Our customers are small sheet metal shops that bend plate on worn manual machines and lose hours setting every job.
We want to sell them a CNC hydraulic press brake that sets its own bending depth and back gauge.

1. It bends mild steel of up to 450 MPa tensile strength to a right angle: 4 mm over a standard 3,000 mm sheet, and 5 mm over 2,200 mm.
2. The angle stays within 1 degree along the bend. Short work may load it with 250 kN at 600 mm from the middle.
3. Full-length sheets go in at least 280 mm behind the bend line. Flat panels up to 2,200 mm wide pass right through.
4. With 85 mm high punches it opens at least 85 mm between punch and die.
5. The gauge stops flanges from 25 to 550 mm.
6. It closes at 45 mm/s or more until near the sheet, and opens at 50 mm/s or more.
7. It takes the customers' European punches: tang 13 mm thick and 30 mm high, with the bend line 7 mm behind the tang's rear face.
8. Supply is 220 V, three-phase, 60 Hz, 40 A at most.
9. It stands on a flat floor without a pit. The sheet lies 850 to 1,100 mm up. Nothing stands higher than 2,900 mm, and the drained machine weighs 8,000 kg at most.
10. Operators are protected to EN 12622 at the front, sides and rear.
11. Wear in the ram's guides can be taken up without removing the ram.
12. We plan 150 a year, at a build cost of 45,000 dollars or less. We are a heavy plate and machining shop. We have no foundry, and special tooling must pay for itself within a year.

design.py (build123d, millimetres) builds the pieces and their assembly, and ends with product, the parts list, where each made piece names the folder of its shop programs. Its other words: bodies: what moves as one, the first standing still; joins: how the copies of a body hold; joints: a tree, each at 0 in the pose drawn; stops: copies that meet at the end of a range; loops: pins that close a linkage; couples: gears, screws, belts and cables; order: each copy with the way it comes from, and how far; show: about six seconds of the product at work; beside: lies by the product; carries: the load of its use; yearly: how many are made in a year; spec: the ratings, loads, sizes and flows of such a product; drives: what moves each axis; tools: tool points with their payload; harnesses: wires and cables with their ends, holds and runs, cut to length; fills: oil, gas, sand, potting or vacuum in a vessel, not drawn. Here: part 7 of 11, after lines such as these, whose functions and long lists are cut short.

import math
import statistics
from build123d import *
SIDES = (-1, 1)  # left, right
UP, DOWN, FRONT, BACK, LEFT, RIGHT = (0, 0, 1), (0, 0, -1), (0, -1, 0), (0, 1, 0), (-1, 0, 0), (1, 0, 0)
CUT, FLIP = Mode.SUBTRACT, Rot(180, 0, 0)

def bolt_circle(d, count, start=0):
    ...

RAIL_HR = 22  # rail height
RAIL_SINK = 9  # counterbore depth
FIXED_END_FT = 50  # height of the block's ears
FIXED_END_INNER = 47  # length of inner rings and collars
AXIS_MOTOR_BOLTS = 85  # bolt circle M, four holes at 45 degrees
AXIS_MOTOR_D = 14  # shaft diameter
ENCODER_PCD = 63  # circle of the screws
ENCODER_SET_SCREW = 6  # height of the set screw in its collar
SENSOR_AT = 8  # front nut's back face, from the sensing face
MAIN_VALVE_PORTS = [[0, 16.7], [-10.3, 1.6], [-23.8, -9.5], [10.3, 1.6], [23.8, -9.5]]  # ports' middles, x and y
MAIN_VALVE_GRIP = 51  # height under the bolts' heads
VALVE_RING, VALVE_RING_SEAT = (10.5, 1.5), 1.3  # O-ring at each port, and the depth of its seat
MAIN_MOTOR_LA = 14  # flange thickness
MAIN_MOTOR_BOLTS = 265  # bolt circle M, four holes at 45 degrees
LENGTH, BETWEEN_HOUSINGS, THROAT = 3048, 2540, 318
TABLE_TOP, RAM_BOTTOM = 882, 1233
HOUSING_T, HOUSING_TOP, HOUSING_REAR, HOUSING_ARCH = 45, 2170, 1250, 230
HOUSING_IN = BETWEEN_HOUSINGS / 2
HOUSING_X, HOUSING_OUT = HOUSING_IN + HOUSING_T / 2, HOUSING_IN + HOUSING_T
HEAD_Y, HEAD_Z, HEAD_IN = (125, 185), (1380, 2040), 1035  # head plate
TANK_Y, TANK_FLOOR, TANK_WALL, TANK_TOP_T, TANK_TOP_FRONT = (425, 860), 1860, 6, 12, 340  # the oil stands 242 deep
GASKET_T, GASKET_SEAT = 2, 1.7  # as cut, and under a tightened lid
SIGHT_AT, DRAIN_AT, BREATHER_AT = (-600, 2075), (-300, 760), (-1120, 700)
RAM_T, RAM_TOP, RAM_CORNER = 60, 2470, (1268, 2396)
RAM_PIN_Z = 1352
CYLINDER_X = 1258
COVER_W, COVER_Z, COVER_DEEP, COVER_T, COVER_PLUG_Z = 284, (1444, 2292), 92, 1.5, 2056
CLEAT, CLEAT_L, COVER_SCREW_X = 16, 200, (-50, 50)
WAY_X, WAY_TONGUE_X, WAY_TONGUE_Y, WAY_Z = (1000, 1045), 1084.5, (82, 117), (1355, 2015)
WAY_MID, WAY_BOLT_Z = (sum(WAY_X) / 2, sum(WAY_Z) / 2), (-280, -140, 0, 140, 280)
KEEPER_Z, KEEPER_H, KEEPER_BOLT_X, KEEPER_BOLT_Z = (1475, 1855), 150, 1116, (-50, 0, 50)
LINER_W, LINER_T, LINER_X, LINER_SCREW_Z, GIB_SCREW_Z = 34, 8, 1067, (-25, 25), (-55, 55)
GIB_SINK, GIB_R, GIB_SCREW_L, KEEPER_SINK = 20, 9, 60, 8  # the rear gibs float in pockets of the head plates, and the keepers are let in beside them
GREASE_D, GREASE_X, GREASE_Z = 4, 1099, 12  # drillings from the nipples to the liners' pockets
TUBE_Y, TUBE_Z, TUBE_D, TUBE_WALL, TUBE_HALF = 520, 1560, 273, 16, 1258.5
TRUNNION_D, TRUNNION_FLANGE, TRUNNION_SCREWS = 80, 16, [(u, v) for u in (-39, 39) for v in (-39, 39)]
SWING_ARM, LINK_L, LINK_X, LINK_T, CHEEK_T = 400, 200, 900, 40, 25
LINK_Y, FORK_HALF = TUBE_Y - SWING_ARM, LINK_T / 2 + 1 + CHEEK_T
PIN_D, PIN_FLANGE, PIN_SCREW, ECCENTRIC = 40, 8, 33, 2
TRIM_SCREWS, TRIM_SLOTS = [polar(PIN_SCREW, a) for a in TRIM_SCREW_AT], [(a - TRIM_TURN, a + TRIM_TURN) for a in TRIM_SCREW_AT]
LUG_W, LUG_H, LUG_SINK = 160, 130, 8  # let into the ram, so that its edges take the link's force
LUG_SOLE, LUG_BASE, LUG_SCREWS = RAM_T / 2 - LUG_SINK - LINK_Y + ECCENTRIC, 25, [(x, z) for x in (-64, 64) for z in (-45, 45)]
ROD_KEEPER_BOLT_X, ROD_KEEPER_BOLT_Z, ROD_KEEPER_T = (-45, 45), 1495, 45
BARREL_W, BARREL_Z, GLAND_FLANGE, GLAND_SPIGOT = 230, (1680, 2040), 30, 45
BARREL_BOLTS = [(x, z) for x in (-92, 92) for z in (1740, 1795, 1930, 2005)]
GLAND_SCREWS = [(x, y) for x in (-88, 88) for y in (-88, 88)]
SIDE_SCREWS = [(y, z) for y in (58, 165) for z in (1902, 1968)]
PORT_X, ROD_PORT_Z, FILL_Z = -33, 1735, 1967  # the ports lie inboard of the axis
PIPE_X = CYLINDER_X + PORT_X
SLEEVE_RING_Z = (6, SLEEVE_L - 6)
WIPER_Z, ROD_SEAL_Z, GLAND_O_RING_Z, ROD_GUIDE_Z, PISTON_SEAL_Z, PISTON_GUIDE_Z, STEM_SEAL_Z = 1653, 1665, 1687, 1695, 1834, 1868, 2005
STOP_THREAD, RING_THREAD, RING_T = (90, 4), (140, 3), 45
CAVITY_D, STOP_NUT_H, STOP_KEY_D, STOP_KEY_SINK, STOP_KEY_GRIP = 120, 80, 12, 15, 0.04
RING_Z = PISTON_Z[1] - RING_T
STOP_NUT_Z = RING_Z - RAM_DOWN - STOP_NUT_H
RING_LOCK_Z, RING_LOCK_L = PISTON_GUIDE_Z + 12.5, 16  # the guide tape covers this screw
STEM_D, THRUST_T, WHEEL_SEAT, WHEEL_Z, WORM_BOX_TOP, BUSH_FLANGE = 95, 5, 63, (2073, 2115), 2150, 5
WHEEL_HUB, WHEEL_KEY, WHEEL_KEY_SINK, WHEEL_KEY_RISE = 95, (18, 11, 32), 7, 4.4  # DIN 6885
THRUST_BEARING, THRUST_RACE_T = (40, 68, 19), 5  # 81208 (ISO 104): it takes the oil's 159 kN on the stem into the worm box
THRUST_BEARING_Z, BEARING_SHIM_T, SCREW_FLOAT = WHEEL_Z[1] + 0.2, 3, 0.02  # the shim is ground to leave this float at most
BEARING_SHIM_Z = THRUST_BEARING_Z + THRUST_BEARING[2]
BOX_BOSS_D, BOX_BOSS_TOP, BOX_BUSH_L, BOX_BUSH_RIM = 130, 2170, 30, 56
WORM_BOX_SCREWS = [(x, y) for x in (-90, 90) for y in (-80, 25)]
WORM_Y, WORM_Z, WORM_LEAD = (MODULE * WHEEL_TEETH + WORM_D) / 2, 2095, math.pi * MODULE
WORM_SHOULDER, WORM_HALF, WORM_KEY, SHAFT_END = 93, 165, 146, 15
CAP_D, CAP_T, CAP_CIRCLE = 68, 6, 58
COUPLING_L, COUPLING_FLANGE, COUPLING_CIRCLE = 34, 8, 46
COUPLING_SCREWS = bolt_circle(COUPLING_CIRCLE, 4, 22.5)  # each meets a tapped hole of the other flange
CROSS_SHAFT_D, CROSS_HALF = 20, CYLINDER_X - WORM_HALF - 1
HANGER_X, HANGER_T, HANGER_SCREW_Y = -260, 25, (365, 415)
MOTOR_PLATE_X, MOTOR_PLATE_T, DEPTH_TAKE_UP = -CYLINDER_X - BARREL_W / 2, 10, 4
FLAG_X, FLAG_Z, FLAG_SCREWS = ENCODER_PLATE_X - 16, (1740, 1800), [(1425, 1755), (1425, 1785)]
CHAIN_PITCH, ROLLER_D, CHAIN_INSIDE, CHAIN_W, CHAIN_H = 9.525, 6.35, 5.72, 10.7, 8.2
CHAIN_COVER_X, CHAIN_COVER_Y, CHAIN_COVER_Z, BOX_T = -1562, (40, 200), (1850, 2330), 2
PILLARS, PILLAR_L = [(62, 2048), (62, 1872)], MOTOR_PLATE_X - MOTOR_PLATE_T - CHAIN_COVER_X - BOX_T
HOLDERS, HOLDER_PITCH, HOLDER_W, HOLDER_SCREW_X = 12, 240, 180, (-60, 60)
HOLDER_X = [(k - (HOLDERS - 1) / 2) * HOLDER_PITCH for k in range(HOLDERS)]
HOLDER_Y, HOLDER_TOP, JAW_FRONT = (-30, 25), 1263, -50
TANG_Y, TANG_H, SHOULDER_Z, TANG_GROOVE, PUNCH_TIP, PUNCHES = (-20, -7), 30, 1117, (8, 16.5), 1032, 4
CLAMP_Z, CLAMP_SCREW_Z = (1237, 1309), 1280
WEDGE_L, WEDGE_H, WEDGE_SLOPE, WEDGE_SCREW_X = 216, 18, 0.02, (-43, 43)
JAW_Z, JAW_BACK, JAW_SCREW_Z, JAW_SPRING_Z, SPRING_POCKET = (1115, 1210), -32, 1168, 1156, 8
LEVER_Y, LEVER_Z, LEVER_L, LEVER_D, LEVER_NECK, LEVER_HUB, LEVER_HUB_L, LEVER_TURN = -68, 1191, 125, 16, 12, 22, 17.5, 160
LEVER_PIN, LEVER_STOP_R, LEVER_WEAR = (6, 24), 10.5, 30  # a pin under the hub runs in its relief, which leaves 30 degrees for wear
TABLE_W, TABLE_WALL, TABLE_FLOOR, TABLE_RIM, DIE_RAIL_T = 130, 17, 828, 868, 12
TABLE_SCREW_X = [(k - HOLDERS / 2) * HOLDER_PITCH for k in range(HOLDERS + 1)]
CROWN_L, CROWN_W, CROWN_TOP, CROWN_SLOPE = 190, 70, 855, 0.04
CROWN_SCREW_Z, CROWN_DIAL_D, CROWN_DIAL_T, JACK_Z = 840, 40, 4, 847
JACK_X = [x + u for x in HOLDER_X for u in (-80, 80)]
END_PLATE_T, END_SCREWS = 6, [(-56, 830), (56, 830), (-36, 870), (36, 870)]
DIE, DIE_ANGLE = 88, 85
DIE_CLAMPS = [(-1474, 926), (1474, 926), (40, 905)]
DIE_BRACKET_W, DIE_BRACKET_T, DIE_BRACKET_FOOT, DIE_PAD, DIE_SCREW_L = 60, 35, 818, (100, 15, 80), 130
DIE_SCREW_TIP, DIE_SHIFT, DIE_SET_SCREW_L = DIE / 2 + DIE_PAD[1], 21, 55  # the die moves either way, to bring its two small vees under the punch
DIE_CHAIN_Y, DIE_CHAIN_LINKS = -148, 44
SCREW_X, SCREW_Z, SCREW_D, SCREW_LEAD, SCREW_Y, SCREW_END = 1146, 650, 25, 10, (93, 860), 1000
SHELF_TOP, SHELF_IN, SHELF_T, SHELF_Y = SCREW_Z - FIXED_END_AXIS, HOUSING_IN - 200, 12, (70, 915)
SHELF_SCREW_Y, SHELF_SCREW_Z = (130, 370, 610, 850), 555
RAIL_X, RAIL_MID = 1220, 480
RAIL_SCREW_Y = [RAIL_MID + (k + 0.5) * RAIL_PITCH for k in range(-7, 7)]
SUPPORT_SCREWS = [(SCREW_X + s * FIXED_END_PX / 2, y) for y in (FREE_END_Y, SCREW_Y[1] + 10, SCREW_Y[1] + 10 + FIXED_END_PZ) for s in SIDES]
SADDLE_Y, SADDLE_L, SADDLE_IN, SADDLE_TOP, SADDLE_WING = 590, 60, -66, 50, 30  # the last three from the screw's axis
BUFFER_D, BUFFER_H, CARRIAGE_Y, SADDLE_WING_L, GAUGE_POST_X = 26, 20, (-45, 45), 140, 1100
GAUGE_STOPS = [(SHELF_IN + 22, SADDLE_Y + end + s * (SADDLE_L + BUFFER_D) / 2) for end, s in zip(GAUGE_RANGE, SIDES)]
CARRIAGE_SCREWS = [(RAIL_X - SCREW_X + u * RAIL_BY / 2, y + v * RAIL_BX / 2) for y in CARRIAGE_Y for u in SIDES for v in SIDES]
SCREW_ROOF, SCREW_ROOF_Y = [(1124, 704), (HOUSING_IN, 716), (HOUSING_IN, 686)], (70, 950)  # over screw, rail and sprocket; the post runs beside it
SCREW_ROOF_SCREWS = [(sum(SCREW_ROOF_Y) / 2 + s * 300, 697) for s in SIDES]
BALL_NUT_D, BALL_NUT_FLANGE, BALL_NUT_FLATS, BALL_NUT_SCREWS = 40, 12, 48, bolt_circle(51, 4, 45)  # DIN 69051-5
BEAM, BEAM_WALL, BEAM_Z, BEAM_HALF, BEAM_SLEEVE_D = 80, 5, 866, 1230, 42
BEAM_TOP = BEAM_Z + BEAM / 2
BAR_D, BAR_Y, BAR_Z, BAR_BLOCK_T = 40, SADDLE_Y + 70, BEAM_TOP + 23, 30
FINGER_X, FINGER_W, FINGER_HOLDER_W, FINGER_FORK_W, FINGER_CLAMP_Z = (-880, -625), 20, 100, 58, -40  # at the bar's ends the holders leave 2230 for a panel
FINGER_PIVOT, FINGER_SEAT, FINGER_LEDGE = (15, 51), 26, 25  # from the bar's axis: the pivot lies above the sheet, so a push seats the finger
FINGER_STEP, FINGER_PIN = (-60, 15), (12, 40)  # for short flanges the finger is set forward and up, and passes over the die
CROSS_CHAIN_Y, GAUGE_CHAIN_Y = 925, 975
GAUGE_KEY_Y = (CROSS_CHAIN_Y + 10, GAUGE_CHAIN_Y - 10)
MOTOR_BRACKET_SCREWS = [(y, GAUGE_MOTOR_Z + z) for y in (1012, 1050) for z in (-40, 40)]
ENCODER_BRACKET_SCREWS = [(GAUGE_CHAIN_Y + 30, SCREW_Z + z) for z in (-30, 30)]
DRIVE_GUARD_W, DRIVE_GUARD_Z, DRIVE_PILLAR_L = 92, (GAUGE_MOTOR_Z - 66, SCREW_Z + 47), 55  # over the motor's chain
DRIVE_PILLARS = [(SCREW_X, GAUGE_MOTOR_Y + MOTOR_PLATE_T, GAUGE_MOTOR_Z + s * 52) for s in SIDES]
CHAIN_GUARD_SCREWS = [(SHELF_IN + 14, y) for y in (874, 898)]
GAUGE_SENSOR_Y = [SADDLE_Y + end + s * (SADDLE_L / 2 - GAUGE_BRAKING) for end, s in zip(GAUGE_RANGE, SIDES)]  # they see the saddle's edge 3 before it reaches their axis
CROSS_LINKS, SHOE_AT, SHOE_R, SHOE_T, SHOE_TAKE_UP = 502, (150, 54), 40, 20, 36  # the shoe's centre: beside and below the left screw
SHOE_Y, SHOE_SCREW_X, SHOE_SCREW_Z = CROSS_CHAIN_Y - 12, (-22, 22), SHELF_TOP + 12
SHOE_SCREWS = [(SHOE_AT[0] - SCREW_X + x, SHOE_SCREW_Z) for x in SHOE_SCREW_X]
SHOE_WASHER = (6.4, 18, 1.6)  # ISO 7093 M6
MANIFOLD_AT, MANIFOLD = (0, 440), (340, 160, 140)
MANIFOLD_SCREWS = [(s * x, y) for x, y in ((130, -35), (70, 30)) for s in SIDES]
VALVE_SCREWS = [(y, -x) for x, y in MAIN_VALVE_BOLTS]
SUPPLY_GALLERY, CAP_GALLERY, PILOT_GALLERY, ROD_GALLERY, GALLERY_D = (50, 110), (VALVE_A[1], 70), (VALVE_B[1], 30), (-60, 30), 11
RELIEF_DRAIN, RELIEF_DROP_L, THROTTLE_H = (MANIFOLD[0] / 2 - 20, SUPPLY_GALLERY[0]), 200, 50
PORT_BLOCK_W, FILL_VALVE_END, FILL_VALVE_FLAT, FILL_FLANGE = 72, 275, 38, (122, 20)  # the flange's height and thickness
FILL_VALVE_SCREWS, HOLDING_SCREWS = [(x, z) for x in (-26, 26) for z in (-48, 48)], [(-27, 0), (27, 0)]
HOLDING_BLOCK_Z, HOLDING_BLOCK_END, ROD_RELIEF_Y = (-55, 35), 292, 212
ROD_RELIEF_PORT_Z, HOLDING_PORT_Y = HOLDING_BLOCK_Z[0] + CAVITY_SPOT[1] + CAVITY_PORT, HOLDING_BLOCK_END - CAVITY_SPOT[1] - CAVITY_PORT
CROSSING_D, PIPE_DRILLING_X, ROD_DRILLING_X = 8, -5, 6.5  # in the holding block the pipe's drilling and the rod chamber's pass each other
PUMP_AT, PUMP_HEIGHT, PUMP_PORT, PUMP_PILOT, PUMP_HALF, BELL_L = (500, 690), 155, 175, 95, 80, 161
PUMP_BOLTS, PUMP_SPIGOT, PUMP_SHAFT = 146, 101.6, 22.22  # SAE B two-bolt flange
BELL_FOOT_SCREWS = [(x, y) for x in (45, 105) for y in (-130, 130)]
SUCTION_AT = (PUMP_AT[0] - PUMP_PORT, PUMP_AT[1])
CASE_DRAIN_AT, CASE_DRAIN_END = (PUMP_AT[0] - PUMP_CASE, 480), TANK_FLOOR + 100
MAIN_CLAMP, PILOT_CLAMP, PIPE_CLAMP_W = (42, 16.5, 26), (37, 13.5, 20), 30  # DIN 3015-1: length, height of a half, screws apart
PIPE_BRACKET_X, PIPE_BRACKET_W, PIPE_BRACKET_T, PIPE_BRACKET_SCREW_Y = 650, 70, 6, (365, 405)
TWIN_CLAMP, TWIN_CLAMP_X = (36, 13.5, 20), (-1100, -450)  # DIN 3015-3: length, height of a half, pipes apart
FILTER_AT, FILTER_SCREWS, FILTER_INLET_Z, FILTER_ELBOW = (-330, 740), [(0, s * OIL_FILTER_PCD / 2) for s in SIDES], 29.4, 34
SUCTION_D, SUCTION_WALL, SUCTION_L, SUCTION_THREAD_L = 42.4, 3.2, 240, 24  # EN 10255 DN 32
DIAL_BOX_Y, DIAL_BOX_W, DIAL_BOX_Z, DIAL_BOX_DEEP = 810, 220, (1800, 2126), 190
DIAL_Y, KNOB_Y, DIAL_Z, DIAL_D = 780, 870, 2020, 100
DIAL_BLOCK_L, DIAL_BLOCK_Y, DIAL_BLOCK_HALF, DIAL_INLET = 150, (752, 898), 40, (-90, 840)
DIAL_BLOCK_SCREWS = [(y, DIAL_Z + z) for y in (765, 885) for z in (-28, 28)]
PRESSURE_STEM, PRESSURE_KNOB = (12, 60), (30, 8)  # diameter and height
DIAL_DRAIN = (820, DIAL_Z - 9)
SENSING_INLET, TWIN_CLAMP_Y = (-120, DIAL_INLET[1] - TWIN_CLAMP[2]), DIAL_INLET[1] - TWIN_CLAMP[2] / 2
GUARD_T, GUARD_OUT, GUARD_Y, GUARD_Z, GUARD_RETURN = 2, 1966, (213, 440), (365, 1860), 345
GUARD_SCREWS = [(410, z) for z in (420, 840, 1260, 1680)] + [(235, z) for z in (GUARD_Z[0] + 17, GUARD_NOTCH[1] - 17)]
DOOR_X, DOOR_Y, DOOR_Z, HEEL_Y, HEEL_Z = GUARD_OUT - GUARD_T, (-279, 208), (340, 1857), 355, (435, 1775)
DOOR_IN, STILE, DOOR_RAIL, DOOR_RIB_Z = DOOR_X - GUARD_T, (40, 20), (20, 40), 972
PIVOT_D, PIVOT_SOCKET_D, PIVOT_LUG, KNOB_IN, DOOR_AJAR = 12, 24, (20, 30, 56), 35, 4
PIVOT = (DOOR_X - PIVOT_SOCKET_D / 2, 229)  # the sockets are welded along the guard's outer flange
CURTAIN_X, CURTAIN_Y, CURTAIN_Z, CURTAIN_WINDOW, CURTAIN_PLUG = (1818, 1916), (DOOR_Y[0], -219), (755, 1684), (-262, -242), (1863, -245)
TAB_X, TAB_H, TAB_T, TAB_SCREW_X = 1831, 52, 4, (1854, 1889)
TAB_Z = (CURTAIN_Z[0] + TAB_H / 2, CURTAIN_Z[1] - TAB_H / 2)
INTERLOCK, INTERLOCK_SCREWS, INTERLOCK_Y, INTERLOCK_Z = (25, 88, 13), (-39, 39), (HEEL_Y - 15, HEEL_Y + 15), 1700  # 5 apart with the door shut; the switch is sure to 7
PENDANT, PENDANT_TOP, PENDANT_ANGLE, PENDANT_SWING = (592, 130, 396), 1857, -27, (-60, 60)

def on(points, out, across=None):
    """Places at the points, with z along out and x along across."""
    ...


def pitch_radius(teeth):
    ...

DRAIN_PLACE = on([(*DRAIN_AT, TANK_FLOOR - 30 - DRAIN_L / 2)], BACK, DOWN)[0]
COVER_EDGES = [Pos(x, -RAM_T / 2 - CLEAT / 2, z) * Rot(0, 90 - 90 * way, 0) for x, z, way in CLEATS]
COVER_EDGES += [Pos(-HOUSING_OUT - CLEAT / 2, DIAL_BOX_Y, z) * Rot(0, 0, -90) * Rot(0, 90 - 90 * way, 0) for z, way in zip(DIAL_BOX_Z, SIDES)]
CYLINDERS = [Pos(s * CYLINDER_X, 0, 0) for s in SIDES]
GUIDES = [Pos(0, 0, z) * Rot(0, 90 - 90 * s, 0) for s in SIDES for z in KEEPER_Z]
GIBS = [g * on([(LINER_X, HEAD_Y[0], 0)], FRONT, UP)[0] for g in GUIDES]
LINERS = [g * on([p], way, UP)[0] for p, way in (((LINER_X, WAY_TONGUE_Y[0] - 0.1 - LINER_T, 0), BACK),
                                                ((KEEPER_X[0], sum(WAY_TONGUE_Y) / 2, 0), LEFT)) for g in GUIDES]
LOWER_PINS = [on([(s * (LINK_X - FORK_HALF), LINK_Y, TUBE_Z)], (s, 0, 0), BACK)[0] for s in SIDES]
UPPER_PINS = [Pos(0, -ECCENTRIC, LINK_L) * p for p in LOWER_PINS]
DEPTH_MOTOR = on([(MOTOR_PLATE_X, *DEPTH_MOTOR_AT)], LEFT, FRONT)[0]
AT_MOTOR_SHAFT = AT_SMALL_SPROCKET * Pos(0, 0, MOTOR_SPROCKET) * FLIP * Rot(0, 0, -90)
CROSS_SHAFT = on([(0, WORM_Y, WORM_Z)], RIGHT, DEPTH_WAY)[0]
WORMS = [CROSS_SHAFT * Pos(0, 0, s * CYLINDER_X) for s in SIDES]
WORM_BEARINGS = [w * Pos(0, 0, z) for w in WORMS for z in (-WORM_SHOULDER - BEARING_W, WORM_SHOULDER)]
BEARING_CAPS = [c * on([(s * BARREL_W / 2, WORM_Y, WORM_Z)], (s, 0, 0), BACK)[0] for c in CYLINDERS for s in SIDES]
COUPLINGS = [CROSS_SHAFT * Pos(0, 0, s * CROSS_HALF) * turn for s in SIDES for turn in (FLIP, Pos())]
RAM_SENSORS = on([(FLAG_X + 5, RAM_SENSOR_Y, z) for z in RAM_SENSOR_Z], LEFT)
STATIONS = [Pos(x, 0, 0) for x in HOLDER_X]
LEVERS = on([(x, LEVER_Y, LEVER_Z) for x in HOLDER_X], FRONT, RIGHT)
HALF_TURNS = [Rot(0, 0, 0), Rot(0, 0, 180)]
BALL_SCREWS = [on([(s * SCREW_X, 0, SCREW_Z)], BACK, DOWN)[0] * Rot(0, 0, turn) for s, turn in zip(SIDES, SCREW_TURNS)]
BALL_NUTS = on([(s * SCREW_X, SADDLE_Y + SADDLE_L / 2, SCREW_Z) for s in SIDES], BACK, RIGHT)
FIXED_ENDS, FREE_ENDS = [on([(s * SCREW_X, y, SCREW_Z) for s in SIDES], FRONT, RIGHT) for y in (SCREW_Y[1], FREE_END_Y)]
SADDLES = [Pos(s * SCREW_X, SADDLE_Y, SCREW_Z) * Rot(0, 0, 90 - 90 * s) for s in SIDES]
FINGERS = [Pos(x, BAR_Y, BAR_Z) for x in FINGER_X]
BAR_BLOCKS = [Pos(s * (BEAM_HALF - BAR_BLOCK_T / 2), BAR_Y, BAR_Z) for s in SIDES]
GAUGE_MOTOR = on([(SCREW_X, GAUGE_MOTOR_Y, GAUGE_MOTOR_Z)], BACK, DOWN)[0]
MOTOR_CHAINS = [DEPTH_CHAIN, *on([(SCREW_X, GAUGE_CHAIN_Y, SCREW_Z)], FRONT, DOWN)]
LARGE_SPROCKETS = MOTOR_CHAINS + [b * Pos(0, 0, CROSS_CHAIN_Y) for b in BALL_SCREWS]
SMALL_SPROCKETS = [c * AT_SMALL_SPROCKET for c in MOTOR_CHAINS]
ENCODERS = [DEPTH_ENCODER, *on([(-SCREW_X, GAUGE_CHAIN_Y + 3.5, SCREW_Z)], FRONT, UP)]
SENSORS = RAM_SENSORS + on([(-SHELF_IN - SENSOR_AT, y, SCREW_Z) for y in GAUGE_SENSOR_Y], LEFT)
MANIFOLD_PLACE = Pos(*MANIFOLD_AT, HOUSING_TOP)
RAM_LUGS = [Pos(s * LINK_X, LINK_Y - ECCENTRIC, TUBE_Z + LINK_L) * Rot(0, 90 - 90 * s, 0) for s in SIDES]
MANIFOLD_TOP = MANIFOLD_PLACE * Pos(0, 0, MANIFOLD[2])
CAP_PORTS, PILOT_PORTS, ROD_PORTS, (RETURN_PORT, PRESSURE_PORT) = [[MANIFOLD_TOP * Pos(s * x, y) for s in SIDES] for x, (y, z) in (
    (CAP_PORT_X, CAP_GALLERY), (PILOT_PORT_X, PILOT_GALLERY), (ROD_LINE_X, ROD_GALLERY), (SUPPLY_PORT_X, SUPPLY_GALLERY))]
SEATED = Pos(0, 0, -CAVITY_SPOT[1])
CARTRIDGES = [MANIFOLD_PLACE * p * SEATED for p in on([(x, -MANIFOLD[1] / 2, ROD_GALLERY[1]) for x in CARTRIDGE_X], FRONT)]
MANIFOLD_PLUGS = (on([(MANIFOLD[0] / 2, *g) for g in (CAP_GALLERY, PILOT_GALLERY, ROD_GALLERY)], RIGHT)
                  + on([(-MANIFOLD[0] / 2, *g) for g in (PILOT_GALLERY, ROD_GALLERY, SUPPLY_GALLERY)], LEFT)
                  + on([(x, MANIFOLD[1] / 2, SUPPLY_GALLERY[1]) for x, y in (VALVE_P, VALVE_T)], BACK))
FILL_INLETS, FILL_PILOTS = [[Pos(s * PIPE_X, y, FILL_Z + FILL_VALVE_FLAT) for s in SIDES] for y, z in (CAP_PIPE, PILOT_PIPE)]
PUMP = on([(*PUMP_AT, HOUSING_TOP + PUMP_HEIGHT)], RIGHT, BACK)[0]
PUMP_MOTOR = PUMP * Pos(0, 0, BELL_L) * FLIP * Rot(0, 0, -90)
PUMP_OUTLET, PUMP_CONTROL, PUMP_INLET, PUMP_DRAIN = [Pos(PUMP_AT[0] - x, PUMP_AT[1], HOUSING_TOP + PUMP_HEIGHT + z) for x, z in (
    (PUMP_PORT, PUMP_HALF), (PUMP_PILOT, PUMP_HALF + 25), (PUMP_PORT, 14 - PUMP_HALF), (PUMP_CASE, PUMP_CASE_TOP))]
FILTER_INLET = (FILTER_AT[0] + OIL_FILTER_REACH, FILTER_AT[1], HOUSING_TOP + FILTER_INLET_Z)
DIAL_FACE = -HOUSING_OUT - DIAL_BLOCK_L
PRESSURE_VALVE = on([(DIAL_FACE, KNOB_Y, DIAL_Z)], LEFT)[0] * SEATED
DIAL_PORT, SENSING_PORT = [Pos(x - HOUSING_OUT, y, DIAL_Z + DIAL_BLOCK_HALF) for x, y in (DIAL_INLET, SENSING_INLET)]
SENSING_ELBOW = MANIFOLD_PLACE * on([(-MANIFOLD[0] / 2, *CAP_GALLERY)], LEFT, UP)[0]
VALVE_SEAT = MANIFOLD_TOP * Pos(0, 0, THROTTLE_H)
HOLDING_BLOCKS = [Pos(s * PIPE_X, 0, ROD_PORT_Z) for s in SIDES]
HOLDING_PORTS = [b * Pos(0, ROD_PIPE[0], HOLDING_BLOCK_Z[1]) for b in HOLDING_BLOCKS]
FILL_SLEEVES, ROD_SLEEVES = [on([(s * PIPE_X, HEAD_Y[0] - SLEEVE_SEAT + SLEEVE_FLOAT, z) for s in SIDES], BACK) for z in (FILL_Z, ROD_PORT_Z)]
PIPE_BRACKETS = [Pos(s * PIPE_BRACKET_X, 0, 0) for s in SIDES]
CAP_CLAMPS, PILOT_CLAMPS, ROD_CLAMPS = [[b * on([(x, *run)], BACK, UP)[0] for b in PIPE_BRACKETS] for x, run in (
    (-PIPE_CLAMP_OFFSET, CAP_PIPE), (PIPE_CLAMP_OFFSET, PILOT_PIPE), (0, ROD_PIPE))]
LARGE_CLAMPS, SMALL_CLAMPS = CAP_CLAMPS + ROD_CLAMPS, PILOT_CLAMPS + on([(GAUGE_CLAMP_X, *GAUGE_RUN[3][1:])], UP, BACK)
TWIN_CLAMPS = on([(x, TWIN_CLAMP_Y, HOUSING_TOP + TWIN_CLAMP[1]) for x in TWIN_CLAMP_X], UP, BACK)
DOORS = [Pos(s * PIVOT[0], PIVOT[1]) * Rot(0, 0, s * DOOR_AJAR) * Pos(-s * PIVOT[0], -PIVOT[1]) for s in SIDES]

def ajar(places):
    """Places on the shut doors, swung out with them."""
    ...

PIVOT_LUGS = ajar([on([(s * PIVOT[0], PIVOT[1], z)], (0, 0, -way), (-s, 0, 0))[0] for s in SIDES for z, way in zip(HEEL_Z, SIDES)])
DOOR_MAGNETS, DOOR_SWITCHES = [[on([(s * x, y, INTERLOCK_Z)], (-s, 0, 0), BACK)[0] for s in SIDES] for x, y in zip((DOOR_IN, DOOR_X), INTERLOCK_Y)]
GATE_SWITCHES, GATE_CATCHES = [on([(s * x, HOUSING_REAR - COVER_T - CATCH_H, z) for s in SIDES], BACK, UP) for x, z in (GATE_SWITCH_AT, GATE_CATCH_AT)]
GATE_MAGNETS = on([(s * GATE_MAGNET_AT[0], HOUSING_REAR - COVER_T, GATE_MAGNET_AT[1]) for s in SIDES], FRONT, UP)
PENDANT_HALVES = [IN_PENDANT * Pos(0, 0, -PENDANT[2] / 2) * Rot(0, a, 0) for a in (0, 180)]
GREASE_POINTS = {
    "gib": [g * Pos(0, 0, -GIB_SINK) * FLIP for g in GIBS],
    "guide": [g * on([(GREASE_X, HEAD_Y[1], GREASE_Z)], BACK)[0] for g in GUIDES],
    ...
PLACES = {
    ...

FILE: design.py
    "Sight glass": on([(SIGHT_AT[0], TANK_Y[1], SIGHT_AT[1])], BACK, LEFT),
    "Drain valve": [DRAIN_PLACE],
    "Drain valve handle": [DRAIN_PLACE * Rot(0, 0, -90)],
    "Ram": [Pos()],
    "Cylinder cover": on([(s * CYLINDER_X, -RAM_T / 2 - COVER_DEEP, sum(COVER_Z) / 2) for s in SIDES], BACK, LEFT),
    "Cover plug": on([(s * CYLINDER_X, -RAM_T / 2 - COVER_DEEP, COVER_PLUG_Z) for s in SIDES], FRONT)
        + [PENDANT_HALVES[1] * Pos(0, 0, PENDANT[2] / 2)],
    "Cross cover": [Pos()],
    "Cover cleat": [c * Pos(0, 0, -COVER_T - CLEAT / 2) for c in COVER_EDGES],
    "Cover screw": [c * Pos(x, 0, 0) for c in COVER_EDGES for x in COVER_SCREW_X],
    "Lifting pin": [on([(s * LENGTH / 2, 0, z)], (s, 0, 0))[0] for z in (RAM_PIN_Z, TABLE_TOP + DIE / 2) for s in SIDES],
    "Guide way": [Pos(s * WAY_MID[0], 0, WAY_MID[1]) * Rot(0, 90 - 90 * s, 0) for s in SIDES],
    "Way bolt": on([(s * WAY_MID[0], WAY_TONGUE_Y[1] - 27, WAY_MID[1] + z) for s in SIDES for z in WAY_BOLT_Z], BACK),
    "Guide keeper": [g * Pos(KEEPER_BOLT_X, 0, 0) for g in GUIDES],
    "Keeper bolt": [g * p for g in GUIDES for p in on([(KEEPER_BOLT_X, HEAD_Y[1], z) for z in KEEPER_BOLT_Z], BACK)],
    "Guide liner": LINERS,
    "Liner screw": [p * Pos(x, 0, LINER_T - 0.5) for p in LINERS for x in LINER_SCREW_Z],
    "Guide gib": GIBS,
    "Gib screw": [g * p for g in GUIDES for p in on([(LINER_X, HEAD_Y[0] + GIB_SINK + GIB_SCREW_L, z) for z in GIB_SCREW_Z], BACK)],
    "Gib nut": [g * p for g in GUIDES for p in on([(LINER_X, HEAD_Y[1], z) for z in GIB_SCREW_Z], BACK)],
    "Grease nipple": [place for places in GREASE_POINTS.values() for place in places],
    "Keeper plug": [g * on([(LINER_X - LINER_W / 2 + 1, WAY_TONGUE_Y[0] - 8.1 - LINER_T, GREASE_Z)], LEFT)[0] for g in GUIDES],
    "Torque tube": on([(-TUBE_HALF, TUBE_Y, TUBE_Z)], RIGHT),
    "Tube end": [on([(s * TUBE_HALF, TUBE_Y, TUBE_Z)], (-s, 0, 0))[0] for s in SIDES],
    "Tube bush": [on([(s * TUBE_HALF, TUBE_Y, TUBE_Z)], (-s, 0, 0))[0] for s in SIDES],
    "Tube shim": [on([(s * HOUSING_IN, TUBE_Y, TUBE_Z)], (-s, 0, 0))[0] for s in SIDES],
    "Swing arm": on([(s * LINK_X + k * (FORK_HALF - CHEEK_T / 2), TUBE_Y, TUBE_Z) for s in SIDES for k in SIDES], RIGHT, FRONT),
    "Trunnion": [on([(s * HOUSING_OUT, TUBE_Y, TUBE_Z)], (-s, 0, 0), BACK)[0] for s in SIDES],
    "Trunnion screw": [on([(s * (HOUSING_OUT + TRUNNION_FLANGE), TUBE_Y + u, TUBE_Z + v)], (s, 0, 0))[0] for s in SIDES for u, v in TRUNNION_SCREWS],
    "Link": [Pos(s * LINK_X, LINK_Y, TUBE_Z) for s in SIDES],
    "Link bush": on([(s * LINK_X - LINK_T / 2, LINK_Y, TUBE_Z + z) for s in SIDES for z in (0, LINK_L)], RIGHT),
    "Ram lug": RAM_LUGS,
    "Lug head cheek": RAM_LUGS,
    "Lug tip cheek": RAM_LUGS,
    "Lug bolt": on([(s * LINK_X + u, RAM_T / 2 - LUG_SINK + LUG_BASE, TUBE_Z + LINK_L + v) for s in SIDES for u, v in LUG_SCREWS], BACK),
    "Link pin": LOWER_PINS,
    "Eccentric pin": UPPER_PINS,
    "Pin screw": [p * Pos(PIN_SCREW, 0, -PIN_FLANGE) * FLIP for p in LOWER_PINS] + [p * Pos(x, y, -PIN_FLANGE) * FLIP for p in UPPER_PINS for x, y in TRIM_SCREWS],
    "Left barrel": CYLINDERS[:1],
    "Right barrel": CYLINDERS[1:],
    "Cylinder bolt": [c * p for c in CYLINDERS for p in on([(x, HEAD_Y[1], z) for x, z in BARREL_BOLTS], BACK)],
    "Gland": CYLINDERS,
    "Gland screw": [c * Pos(x, y, BARREL_Z[0] - GLAND_FLANGE + 12) * FLIP for c in CYLINDERS for x, y in GLAND_SCREWS],
    "Rod wiper": [c * Pos(0, 0, WIPER_Z + 7) * FLIP for c in CYLINDERS],
    "Rod seal": [c * Pos(0, 0, ROD_SEAL_Z) for c in CYLINDERS],
    "Rod guide ring": [c * Pos(0, 0, ROD_GUIDE_Z) for c in CYLINDERS],
    "Gland O-ring": [c * Pos(0, 0, GLAND_O_RING_Z) for c in CYLINDERS],
    "Stem seal": [c * Pos(0, 0, STEM_SEAL_Z + 10) * FLIP for c in CYLINDERS],
    "Piston": CYLINDERS,
    "Piston seal": [c * Pos(0, 0, PISTON_SEAL_Z) for c in CYLINDERS],
    "Piston guide ring": [c * Pos(0, 0, PISTON_GUIDE_Z) for c in CYLINDERS],
    "Rod seat": CYLINDERS,
    "Front rod keeper": [c * Rot(0, 0, 180) for c in CYLINDERS],
    "Rear rod keeper": CYLINDERS,
    "Rod keeper bolt": [c * p for c in CYLINDERS for p in on([(x, 20 - RAM_T / 2 - ROD_KEEPER_T, ROD_KEEPER_BOLT_Z) for x in ROD_KEEPER_BOLT_X], FRONT)],
    "Stop ring": [c * Pos(0, 0, RING_Z) for c in CYLINDERS],
    "Ring lock screw": [c * on([(-RING_THREAD[0] / 2 - RING_LOCK_L, 0, RING_LOCK_Z)], LEFT)[0] for c in CYLINDERS],
    "Stop key": [c * Pos(CAVITY_D / 2, 0, 0) for c in CYLINDERS],
    "Stop nut": [c * Pos(0, 0, STOP_NUT_Z) for c in CYLINDERS],
    "Stop screw": CYLINDERS,
    "Thrust washer": [c * Pos(0, 0, BARREL_Z[1]) for c in CYLINDERS],
    "Wheel key": [c * Pos(WHEEL_SEAT / 2 - WHEEL_KEY_SINK, 0, WORM_Z) for c in CYLINDERS],
    "Worm wheel": CYLINDERS,
    "Thrust bearing": [c * Pos(0, 0, THRUST_BEARING_Z) for c in CYLINDERS],
    "Thrust bearing race": [c * Pos(0, 0, BEARING_SHIM_Z - THRUST_RACE_T) for c in CYLINDERS],
    "Bearing shim": [c * Pos(0, 0, BEARING_SHIM_Z) for c in CYLINDERS],
    "Worm box": CYLINDERS,
    "Worm box bush": [c * Pos(0, 0, BOX_BOSS_TOP) * FLIP for c in CYLINDERS],
    "Worm box screw": [c * Pos(x, y, WORM_BOX_TOP - 18) for c in CYLINDERS for x, y in WORM_BOX_SCREWS],
    "Worm": WORMS,
    "Worm bearing inner": WORM_BEARINGS,
    "Worm bearing outer": WORM_BEARINGS,
    "Bearing cap": BEARING_CAPS,
    "Bearing cap screw": [c * Pos(x, y, CAP_T) for c in BEARING_CAPS for x, y in bolt_circle(CAP_CIRCLE, 3)],
    "Cross shaft": [CROSS_SHAFT],
    "Shaft key": [CROSS_SHAFT * Pos(SHAFT_END / 2 - 3, 0, z)
        for z in (-CYLINDER_X - WORM_KEY, WORM_KEY - CYLINDER_X, 18 - CROSS_HALF, CROSS_HALF - 18, CYLINDER_X - WORM_KEY)]
        + [BALL_SCREWS[k] * Pos(SHAFT_END / 2 - 3, 0, GAUGE_KEY_Y[n]) for k, n in ((0, 0), (1, 0), (1, 1))],
    "Coupling flange": COUPLINGS,
    "Coupling set screw": [c * on([(-SHAFT_END / 2 - 8, 0, 22)], LEFT)[0] for c in COUPLINGS],
    "Coupling screw": [c * Pos(x, y, COUPLING_FLANGE) for c in COUPLINGS[1:3] for x, y in COUPLING_SCREWS],
    "Shaft hanger": [Pos(HANGER_X, 0, 0)],
    "Hanger bush": [CROSS_SHAFT * Pos(0, 0, HANGER_X - HANGER_T / 2)],
    "Hanger screw": [Pos(HANGER_X, y, HOUSING_TOP + 38) for y in HANGER_SCREW_Y],
    "Motor plate": [Pos(MOTOR_PLATE_X, 0, 0)],
    "Motor plate screw": on([(MOTOR_PLATE_X - MOTOR_PLATE_T, y, z) for y, z in SIDE_SCREWS], LEFT)
        + on([(HOUSING_IN - MOTOR_PLATE_T, y, z) for y, z in MOTOR_BRACKET_SCREWS], LEFT),
    "Axis motor screw": [DEPTH_MOTOR * Pos(x, y, MOTOR_PLATE_T) for x, y in bolt_circle(AXIS_MOTOR_BOLTS, 4, 45)]
        + [GAUGE_MOTOR * Pos(x, y, MOTOR_PLATE_T) for x, y in bolt_circle(AXIS_MOTOR_BOLTS, 4, 45)],
    "Chain cover": [Pos(CHAIN_COVER_X, 0, 0)],
    "Chain cover wall": on([(CHAIN_COVER_X, CHAIN_COVER_Y[1], sum(CHAIN_COVER_Z) / 2)], FRONT, RIGHT),
    "Chain cover end": [Pos(CHAIN_COVER_X, CHAIN_COVER_Y[0], z) for z in (CHAIN_COVER_Z[0], CHAIN_COVER_Z[1] - BOX_T)],
    "Cover pillar": on([(MOTOR_PLATE_X - MOTOR_PLATE_T, y, z) for y, z in PILLARS], LEFT),
    "Chain cover screw": on([(CHAIN_COVER_X, y, z) for y, z in PILLARS], LEFT)
        + on([(x, y + DRIVE_PILLAR_L + COVER_T, z) for x, y, z in DRIVE_PILLARS], BACK),
    "Sensor plate": [Pos(CYLINDER_X + BARREL_W / 2, 0, 0)],
    "Sensor plate screw": on([(CYLINDER_X + BARREL_W / 2 + 3, y, z) for y, z in SIDE_SCREWS], RIGHT),
    "Sensor flag": [Pos()],
    "Flag screw": on([(x, RAM_T / 2 + 3, z) for x, z in FLAG_SCREWS], BACK),
    "Holder body": STATIONS,
    "Holder wedge": STATIONS,
    "Wedge screw": on([(x + u, HOLDER_Y[0], RAM_BOTTOM - WEDGE_H / 2) for x in HOLDER_X for u in WEDGE_SCREW_X], FRONT),
    "Holder clamp": STATIONS,
    "Clamp screw": on([(x + u, JAW_FRONT + 10, CLAMP_SCREW_Z) for x in HOLDER_X for u in HOLDER_SCREW_X], FRONT),
    "Holder jaw": STATIONS,
    "Jaw screw": on([(x + u, JAW_FRONT + 10, JAW_SCREW_Z) for x in HOLDER_X for u in HOLDER_SCREW_X], FRONT),
    "Jaw spring": on([(x, HOLDER_Y[0] + SPRING_POCKET, JAW_SPRING_Z) for x in HOLDER_X], FRONT),
    "Lever screw": LEVERS,
    "Lever stop pin": on([(x, JAW_BACK, LEVER_Z - LEVER_STOP_R) for x in HOLDER_X], FRONT),
    "Clamp lever": [p * Rot(0, 90, 0) for p in LEVERS],
    "Punch": [Pos((k + 0.5) * LENGTH / PUNCHES - LENGTH / 2, 0, 0) for k in range(PUNCHES)],
    "Table": [Pos()],
    "Table bolt": [Pos(x, 0, TABLE_FLOOR) for x in TABLE_SCREW_X],
    "Crown wedge": STATIONS,
    "Crown dial": on([(x, -TABLE_W / 2, CROWN_SCREW_Z) for x in HOLDER_X], FRONT),
    "Crown screw": on([(x, -TABLE_W / 2 - CROWN_DIAL_T, CROWN_SCREW_Z) for x in HOLDER_X], FRONT),
    "Jack screw": on([(x, -CROWN_W / 2 - 25, JACK_Z) for x in JACK_X if x not in dict(DIE_CLAMPS)], FRONT),
    "Die rail": [Pos()],
    "Table end plate": [t * Pos(LENGTH / 2, 0, 0) for t in HALF_TURNS],
    "End plate screw": [t * p for t in HALF_TURNS for p in on([(LENGTH / 2 + END_PLATE_T, y, z) for y, z in END_SCREWS], RIGHT)],
    "Die": [Pos(0, 0, TABLE_TOP + DIE / 2)],
    "End die bracket": [t * Pos(x, 0, 0) for t in HALF_TURNS for x, z in DIE_CLAMPS[:2]],
    "Middle die bracket": [t * Pos(DIE_CLAMPS[2][0], 0, 0) for t in HALF_TURNS],
    "Die bracket screw": [t * p for t in HALF_TURNS for p in on([(x, -TABLE_W / 2 - DIE_BRACKET_T, JACK_Z) for x, z in DIE_CLAMPS], FRONT)],
    "Die pad": [t * Pos(x, DIE_PAD[1] / 2 - DIE_SCREW_TIP, TABLE_TOP) for t in HALF_TURNS for x, z in DIE_CLAMPS],
    "Die screw": on([(x, -DIE_SCREW_TIP, z) for x, z in DIE_CLAMPS], FRONT),
    "Die set screw": on([(-x, DIE_SCREW_TIP + DIE_SET_SCREW_L, z) for x, z in DIE_CLAMPS], BACK),
    "Die chain": on([(x, DIE_CHAIN_Y, z + 8 + CHAIN_H / 2 - pitch_radius(8)) for x, z in DIE_CLAMPS[:2]], FRONT, DOWN),
    "Left shelf": [Pos()],
    "Right shelf": [Pos()],
    "Shelf bolt": [p for s in SIDES for p in on([(s * (HOUSING_IN - SHELF_T), y, SHELF_SCREW_Z) for y in SHELF_SCREW_Y], (-s, 0, 0))],
    "Gauge rail": on([(s * RAIL_X, RAIL_MID, SHELF_TOP) for s in SIDES], UP, BACK),
    "Gauge carriage": [on([(s * RAIL_X, SADDLE_Y + y, SHELF_TOP)], UP, (0, y, 0))[0] for s in SIDES for y in CARRIAGE_Y],
    "Rail screw": [Pos(s * RAIL_X, y, SHELF_TOP + RAIL_HR - RAIL_SINK) for s in SIDES for y in RAIL_SCREW_Y],
    "Gauge stop screw": [Pos(s * x, y, SHELF_TOP + BUFFER_H) for s in SIDES for x, y in GAUGE_STOPS],
    "Gauge buffer": [Pos(s * x, y, SHELF_TOP) for s in SIDES for x, y in GAUGE_STOPS],
    "Ball screw": BALL_SCREWS,
    "Ball nut": BALL_NUTS,
    "Ball nut screw": [n * Pos(x, y, BALL_NUT_FLANGE) for n in BALL_NUTS for x, y in BALL_NUT_SCREWS],
    "Fixed support": FIXED_ENDS,
    "Fixed support bearing": FIXED_ENDS,
    "Bearing lock nut": [b * Pos(0, 0, SCREW_Y[1] + FIXED_END_INNER) for b in BALL_SCREWS],
    "Free support": FREE_ENDS,
    "Free support bearing": FREE_ENDS,
    "Support screw": [Pos(s * x, y, SHELF_TOP + FIXED_END_FT) for s in SIDES for x, y in SUPPORT_SCREWS],
    "Gauge saddle": SADDLES,
    "Carriage screw": [s * Pos(x, y, SADDLE_WING) for s in SADDLES for x, y in CARRIAGE_SCREWS],
    "Gauge post": [s * Pos(GAUGE_POST_X - SCREW_X, 0, SADDLE_TOP) for s in SADDLES],
    "Post nut": [Pos(s * GAUGE_POST_X, SADDLE_Y, z) for z in (BEAM_TOP - BEAM - 15, BEAM_TOP) for s in SIDES],
    "Gauge beam": [Pos(0, SADDLE_Y, BEAM_Z)],
    "Beam sleeve": [Pos(s * GAUGE_POST_X, SADDLE_Y, BEAM_Z - BEAM / 2 + BEAM_WALL) for s in SIDES],
    "Bar block": BAR_BLOCKS,
    "Bar set screw": [b * on([(0, BAR_D / 2 + 12, 0)], BACK)[0] for b in BAR_BLOCKS],
    "Finger bar": on([(0, BAR_Y, BAR_Z)], RIGHT),
    "Finger holder": FINGERS,
    "Finger holder screw": on([(x, SADDLE_Y + BEAM / 2 + 30, BAR_Z + FINGER_CLAMP_Z) for x in FINGER_X], BACK),
    "Gauge finger": FINGERS,
    "Finger pivot": [f * on([(FINGER_PIN[1] - FINGER_W / 2 - 0.1, *FINGER_PIVOT)], RIGHT)[0] for f in FINGERS],
    "Screw roof": [Pos(0, sum(SCREW_ROOF_Y) / 2, 0) * t for t in HALF_TURNS[::-1]],
    "Motor bracket": [Pos()],
    "Axis motor": [DEPTH_MOTOR],
    "Axis motor shaft": [MOTOR_CHAINS[0] * AT_MOTOR_SHAFT],
    "Brake motor": [GAUGE_MOTOR],
    "Brake motor shaft": [MOTOR_CHAINS[1] * AT_MOTOR_SHAFT],
    "Large sprocket": LARGE_SPROCKETS,
    "Small sprocket": SMALL_SPROCKETS,
    "Sprocket set screw": [p * on([(-bore / 2 - 6, 0, 14)], LEFT)[0] for places, bore in ((LARGE_SPROCKETS, SHAFT_END), (SMALL_SPROCKETS, AXIS_MOTOR_D)) for p in places],
    "Motor chain": MOTOR_CHAINS,
    "Cross chain": on([(-SCREW_X, CROSS_CHAIN_Y, SCREW_Z)], BACK, RIGHT),
    "Drive guard pillar": on(DRIVE_PILLARS, BACK),
    "Drive guard": on([(SCREW_X, DRIVE_PILLARS[0][1] + DRIVE_PILLAR_L + COVER_T, sum(DRIVE_GUARD_Z) / 2)], FRONT, RIGHT),
    "Chain guard": [Pos()],
    "Chain guard screw": [Pos(s * x, y, SHELF_TOP + BOX_T) for s in SIDES for x, y in CHAIN_GUARD_SCREWS],
    "Chain shoe": [Pos(SHOE_AT[0] - SCREW_X, SHOE_Y, SCREW_Z - SHOE_AT[1])],
    "Shoe screw": on([(x, SHOE_Y - BOX_T, z) for x, z in SHOE_SCREWS], FRONT),
    "Shoe washer": on([(x, SHOE_Y + SHOE_T, z) for x, z in SHOE_SCREWS], BACK),
    "Shoe nut": on([(x, SHOE_Y + SHOE_T + SHOE_WASHER[2], z) for x, z in SHOE_SCREWS], BACK),
    "Encoder bracket": [Pos()],
    "Encoder bracket screw": on([(3 - HOUSING_IN, y, z) for y, z in ENCODER_BRACKET_SCREWS], RIGHT),
    "Encoder": ENCODERS,
    "Encoder shaft": ENCODERS,
    "Encoder screw": [e * Pos(s * ENCODER_PCD / 2, 0, 0) * FLIP for e in ENCODERS for s in SIDES],
    "Encoder set screw": [e * on([(0, SHAFT_END / 2 + 5, ENCODER_SET_SCREW)], BACK)[0] for e in ENCODERS],
    "Sensor tab": [Pos(-SHELF_IN, y, SCREW_Z) for y in GAUGE_SENSOR_Y],
    "Sensor tab screw": on([(3 - SHELF_IN, y + s * 12, SHELF_TOP - SHELF_T / 2) for y in GAUGE_SENSOR_Y for s in SIDES], RIGHT),
    "Limit sensor": SENSORS[:1] + SENSORS[2:],
    "Mute sensor": RAM_SENSORS[1:],
    "Sensor nut": [s * Pos(0, 0, -SENSOR_AT) for s in SENSORS],
    "Manifold": [MANIFOLD_PLACE],
    "Manifold bolt": [MANIFOLD_TOP * Pos(x, y, -11) for x, y in MANIFOLD_SCREWS],
    "Drain O-ring": [MANIFOLD_PLACE * Pos(*RELIEF_DRAIN, 1), *on([(-HOUSING_OUT - 1, *DIAL_DRAIN)], LEFT)],
    "Manifold plug": [MANIFOLD_PLACE * p for p in MANIFOLD_PLUGS]
        + on([(SENSING_INLET[0] - HOUSING_OUT, DIAL_BLOCK_Y[0], DIAL_Z)], FRONT)
        + on([(DIAL_INLET[0] - HOUSING_OUT, DIAL_BLOCK_Y[1], DIAL_Z), (DIAL_FACE + 20, DIAL_BLOCK_Y[1], DIAL_DRAIN[1])], BACK)
        + [b * on([(ROD_DRILLING_X, HOLDING_PORT_Y, HOLDING_BLOCK_Z[1])], UP)[0] for b in HOLDING_BLOCKS],
    "Valve O-ring": [face * Pos(y, -x, VALVE_RING_SEAT / 2) for face in (MANIFOLD_TOP, VALVE_SEAT) for x, y in MAIN_VALVE_PORTS],
    "Approach throttle": [MANIFOLD_TOP * Rot(0, 0, -90)],
    "Main valve": [VALVE_SEAT * Rot(0, 0, -90)],
    "Main valve solenoids": [VALVE_SEAT * Rot(0, 0, -90)],
    "Main valve screw": [VALVE_SEAT * Pos(x, y, MAIN_VALVE_GRIP) for x, y in VALVE_SCREWS],
    "Counterbalance valve": CARTRIDGES[:1],
    "Descent valve": CARTRIDGES[1:2],
    "Holding block": HOLDING_BLOCKS,
    "Holding block bolt": [b * p for b in HOLDING_BLOCKS for p in on([(x, HOLDING_BLOCK_END, z) for x, z in HOLDING_SCREWS], BACK)],
    "Holding valve": [b * on([(0, HOLDING_BLOCK_END, ROD_RELIEF_PORT_Z)], BACK, UP)[0] * SEATED for b in HOLDING_BLOCKS],

    "Rod relief valve": [b * on([(0, ROD_RELIEF_Y, HOLDING_BLOCK_Z[0])], DOWN, BACK)[0] * SEATED for b in HOLDING_BLOCKS],
    "Check valve": CARTRIDGES[2:],
    "Relief valve": [MANIFOLD_PLACE * on([(MANIFOLD[0] / 2, *SUPPLY_GALLERY)], RIGHT)[0] * SEATED],
    "Fill valve": on([(s * PIPE_X, 0, FILL_Z) for s in SIDES], BACK, UP),
    "Fill valve bolt": on([(s * PIPE_X + x, HEAD_Y[1] + FILL_FLANGE[1], FILL_Z + z) for s in SIDES for x, z in FILL_VALVE_SCREWS], BACK),
    "Rod sleeve": ROD_SLEEVES,
    "Rod sleeve O-ring": [p * Pos(0, 0, z) for p in ROD_SLEEVES for z in SLEEVE_RING_Z],
    "Fill sleeve": FILL_SLEEVES,
    "Fill sleeve O-ring": [p * Pos(0, 0, z) for p in FILL_SLEEVES for z in SLEEVE_RING_Z],
    "Fill hose": on([(s * PIPE_X, FILL_VALVE_END + 4, FILL_Z) for s in SIDES], BACK),
    "Hose clip": on([(s * PIPE_X, FILL_VALVE_END + y, FILL_Z) for y in (10, 58) for s in SIDES], BACK, DOWN),
    "Pipe coupling": [*CAP_PORTS, *ROD_PORTS, *FILL_INLETS, PRESSURE_PORT, PUMP_OUTLET, PUMP_DRAIN, *HOLDING_PORTS],
    "Pilot coupling": [*PILOT_PORTS, *FILL_PILOTS, PUMP_CONTROL, DIAL_PORT, SENSING_PORT],
    "Return coupling": [RETURN_PORT],
    "Tank coupling": [Pos(*CASE_DRAIN_AT, HOUSING_TOP)],
    "Return elbow": on([FILTER_INLET], RIGHT, UP),
    "Sensing elbow": [SENSING_ELBOW],
    "Left cap pipe": [Pos()],
    "Right cap pipe": [Pos()],
    "Left pilot pipe": [Pos()],
    "Right pilot pipe": [Pos()],
    "Left rod pipe": [Pos()],
    "Right rod pipe": [Pos()],
    "Pressure pipe": [Pos()],
    "Return pipe": [Pos()],
    "Gauge pipe": [Pos()],
    "Sensing pipe": [Pos()],
    "Case drain pipe": [Pos()],
    "Pipe bracket": PIPE_BRACKETS,
    "Pilot clamp pad": PILOT_CLAMPS,
    "Rod clamp pad": ROD_CLAMPS,
    "Pipe bracket screw": [b * Pos(0, y, HOUSING_TOP + PIPE_BRACKET_T) for b in PIPE_BRACKETS for y in PIPE_BRACKET_SCREW_Y],
    "Large pipe clamp": [c * half for half in (FLIP, Pos()) for c in LARGE_CLAMPS],
    "Small pipe clamp": [c * half for half in (FLIP, Pos()) for c in SMALL_CLAMPS],
    "Pipe clamp screw": [c * Pos(s * pitch / 2, 0, high) for places, (length, high, pitch) in ((LARGE_CLAMPS, MAIN_CLAMP), (SMALL_CLAMPS, PILOT_CLAMP))
        for c in places for s in SIDES],
    "Twin pipe clamp": [c * half for half in (FLIP, Pos()) for c in TWIN_CLAMPS],
    "Twin clamp screw": [c * Pos(0, 0, TWIN_CLAMP[1]) for c in TWIN_CLAMPS],
    "Return filter": [Pos(*FILTER_AT, HOUSING_TOP)],
    "Bell housing": [PUMP],
    "Pump": [PUMP],
    "Pump shaft": [PUMP],
    "Pump bolt": [PUMP * Pos(s * PUMP_BOLTS / 2, 0, -16) * FLIP for s in SIDES],
    "Jaw coupling": [PUMP],
    "Pump motor": [PUMP_MOTOR],
    "Pump motor shaft": [PUMP_MOTOR],
    "Pump motor bolt": [PUMP_MOTOR * Pos(x, y, -MAIN_MOTOR_LA) * FLIP for x, y in bolt_circle(MAIN_MOTOR_BOLTS, 4, 45)]
        + [Pos(*PUMP_AT, HOUSING_TOP + 15) * Pos(x, y) for x, y in BELL_FOOT_SCREWS],
    "Suction pipe": [PUMP_INLET * FLIP],
    "Suction strainer": [PUMP_INLET * FLIP * Pos(0, 0, SUCTION_L)],
    "Suction gasket": [Pos(*SUCTION_AT, HOUSING_TOP)],
    "Suction cover": [Pos(*SUCTION_AT, HOUSING_TOP + GASKET_SEAT)],
    "Gauge block": [Pos(-HOUSING_OUT, 0, 0)],
    "Gauge block bolt": on([(DIAL_FACE + 66, y, z) for y, z in DIAL_BLOCK_SCREWS], LEFT),
    "Pressure gauge": on([(DIAL_FACE, DIAL_Y, DIAL_Z)], LEFT, FRONT),
    "Pressure gauge face": on([(DIAL_FACE, DIAL_Y, DIAL_Z)], LEFT, FRONT),
    "Pressure valve": [PRESSURE_VALVE],
    "Pressure knob": [PRESSURE_VALVE * Pos(0, 0, PRESSURE_STEM[1])],
    "Gauge box wall": on([(-HOUSING_OUT - DIAL_BOX_DEEP, DIAL_BOX_Y + DIAL_BOX_W / 2, sum(DIAL_BOX_Z) / 2)], FRONT, RIGHT),
    "Gauge box": on([(-HOUSING_OUT - DIAL_BOX_DEEP, DIAL_BOX_Y, sum(DIAL_BOX_Z) / 2)], RIGHT, BACK),
    "Left guard": [Pos()],
    "Right guard": [Pos()],
    "Guard floor": [Pos(s * (GUARD_OUT + HOUSING_OUT) / 2, 0, 0) for s in SIDES],
    "Guard roof": [Pos(0, sum(GUARD_Y) / 2, 0) * t for t in HALF_TURNS[::-1]],
    "Guard lip": [Pos(0, GUARD_Y[0] + GUARD_T / 2, 0) * t for t in HALF_TURNS[::-1]],
    "Lower socket": [Pos(s * PIVOT[0], PIVOT[1], GUARD_Z[0] + GUARD_T) for s in SIDES],
    "Upper socket": [Pos(s * PIVOT[0], PIVOT[1], GUARD_Z[1] - GUARD_T) * FLIP for s in SIDES],
    "Guard screw": [on([(s * (HOUSING_OUT + GUARD_T), y, z)], (s, 0, 0))[0] for s in SIDES for y, z in GUARD_SCREWS]
        + [on([(s * (HOUSING_IN - BOX_T), y, z)], (-s, 0, 0))[0] for s in SIDES for y, z in SCREW_ROOF_SCREWS],
    "Door skin": ajar([Pos(s * (DOOR_X - GUARD_T / 2), 0, 0) for s in SIDES]),
    "Door stile": ajar([Pos(s * (DOOR_IN - STILE[0] / 2), DOOR_Y[0] + STILE[1] / 2, DOOR_Z[0]) for s in SIDES]),
    "Door rail": ajar(on([(s * (DOOR_IN - DOOR_RAIL[0] / 2), DOOR_Y[0] + STILE[1], z - way * DOOR_RAIL[1] / 2) for s in SIDES
        for z, way in zip(DOOR_Z, SIDES)], BACK, RIGHT)),
    "Door rib": ajar(on([(s * (DOOR_IN - 10), DOOR_Y[0] + STILE[1], DOOR_RIB_Z) for s in SIDES], BACK, RIGHT)),
    "Pivot lug": PIVOT_LUGS,
    "Pivot bolt": PIVOT_LUGS,
    "Pivot knob": [p * on([(PIVOT_LUG[0] / 2, 0, KNOB_IN)], RIGHT)[0] for p in PIVOT_LUGS],
    "Curtain tab": [door * Pos(0, 0, z) * Rot(0, 90 - 90 * s, 0) for door, s in zip(DOORS, SIDES) for z in TAB_Z],
    "Curtain sender": DOORS[:1],
    "Sender window": DOORS[:1],
    "Curtain receiver": DOORS[1:],
    "Receiver window": DOORS[1:],
    "Curtain screw": ajar(on([(s * x, CURTAIN_Y[0] - TAB_T, z) for s in SIDES for x in TAB_SCREW_X for z in TAB_Z], FRONT)),
    "Door magnet": ajar(DOOR_MAGNETS) + GATE_MAGNETS,
    "Door switch": DOOR_SWITCHES + GATE_SWITCHES,
    "Door switch screw": [p * Pos(0, y, -GUARD_T) * FLIP for p in (*DOOR_SWITCHES, *ajar(DOOR_MAGNETS), *GATE_SWITCHES) for y in INTERLOCK_SCREWS]
                         + [p * Pos(0, y, -COVER_T) * FLIP for p in GATE_MAGNETS for y in INTERLOCK_SCREWS],
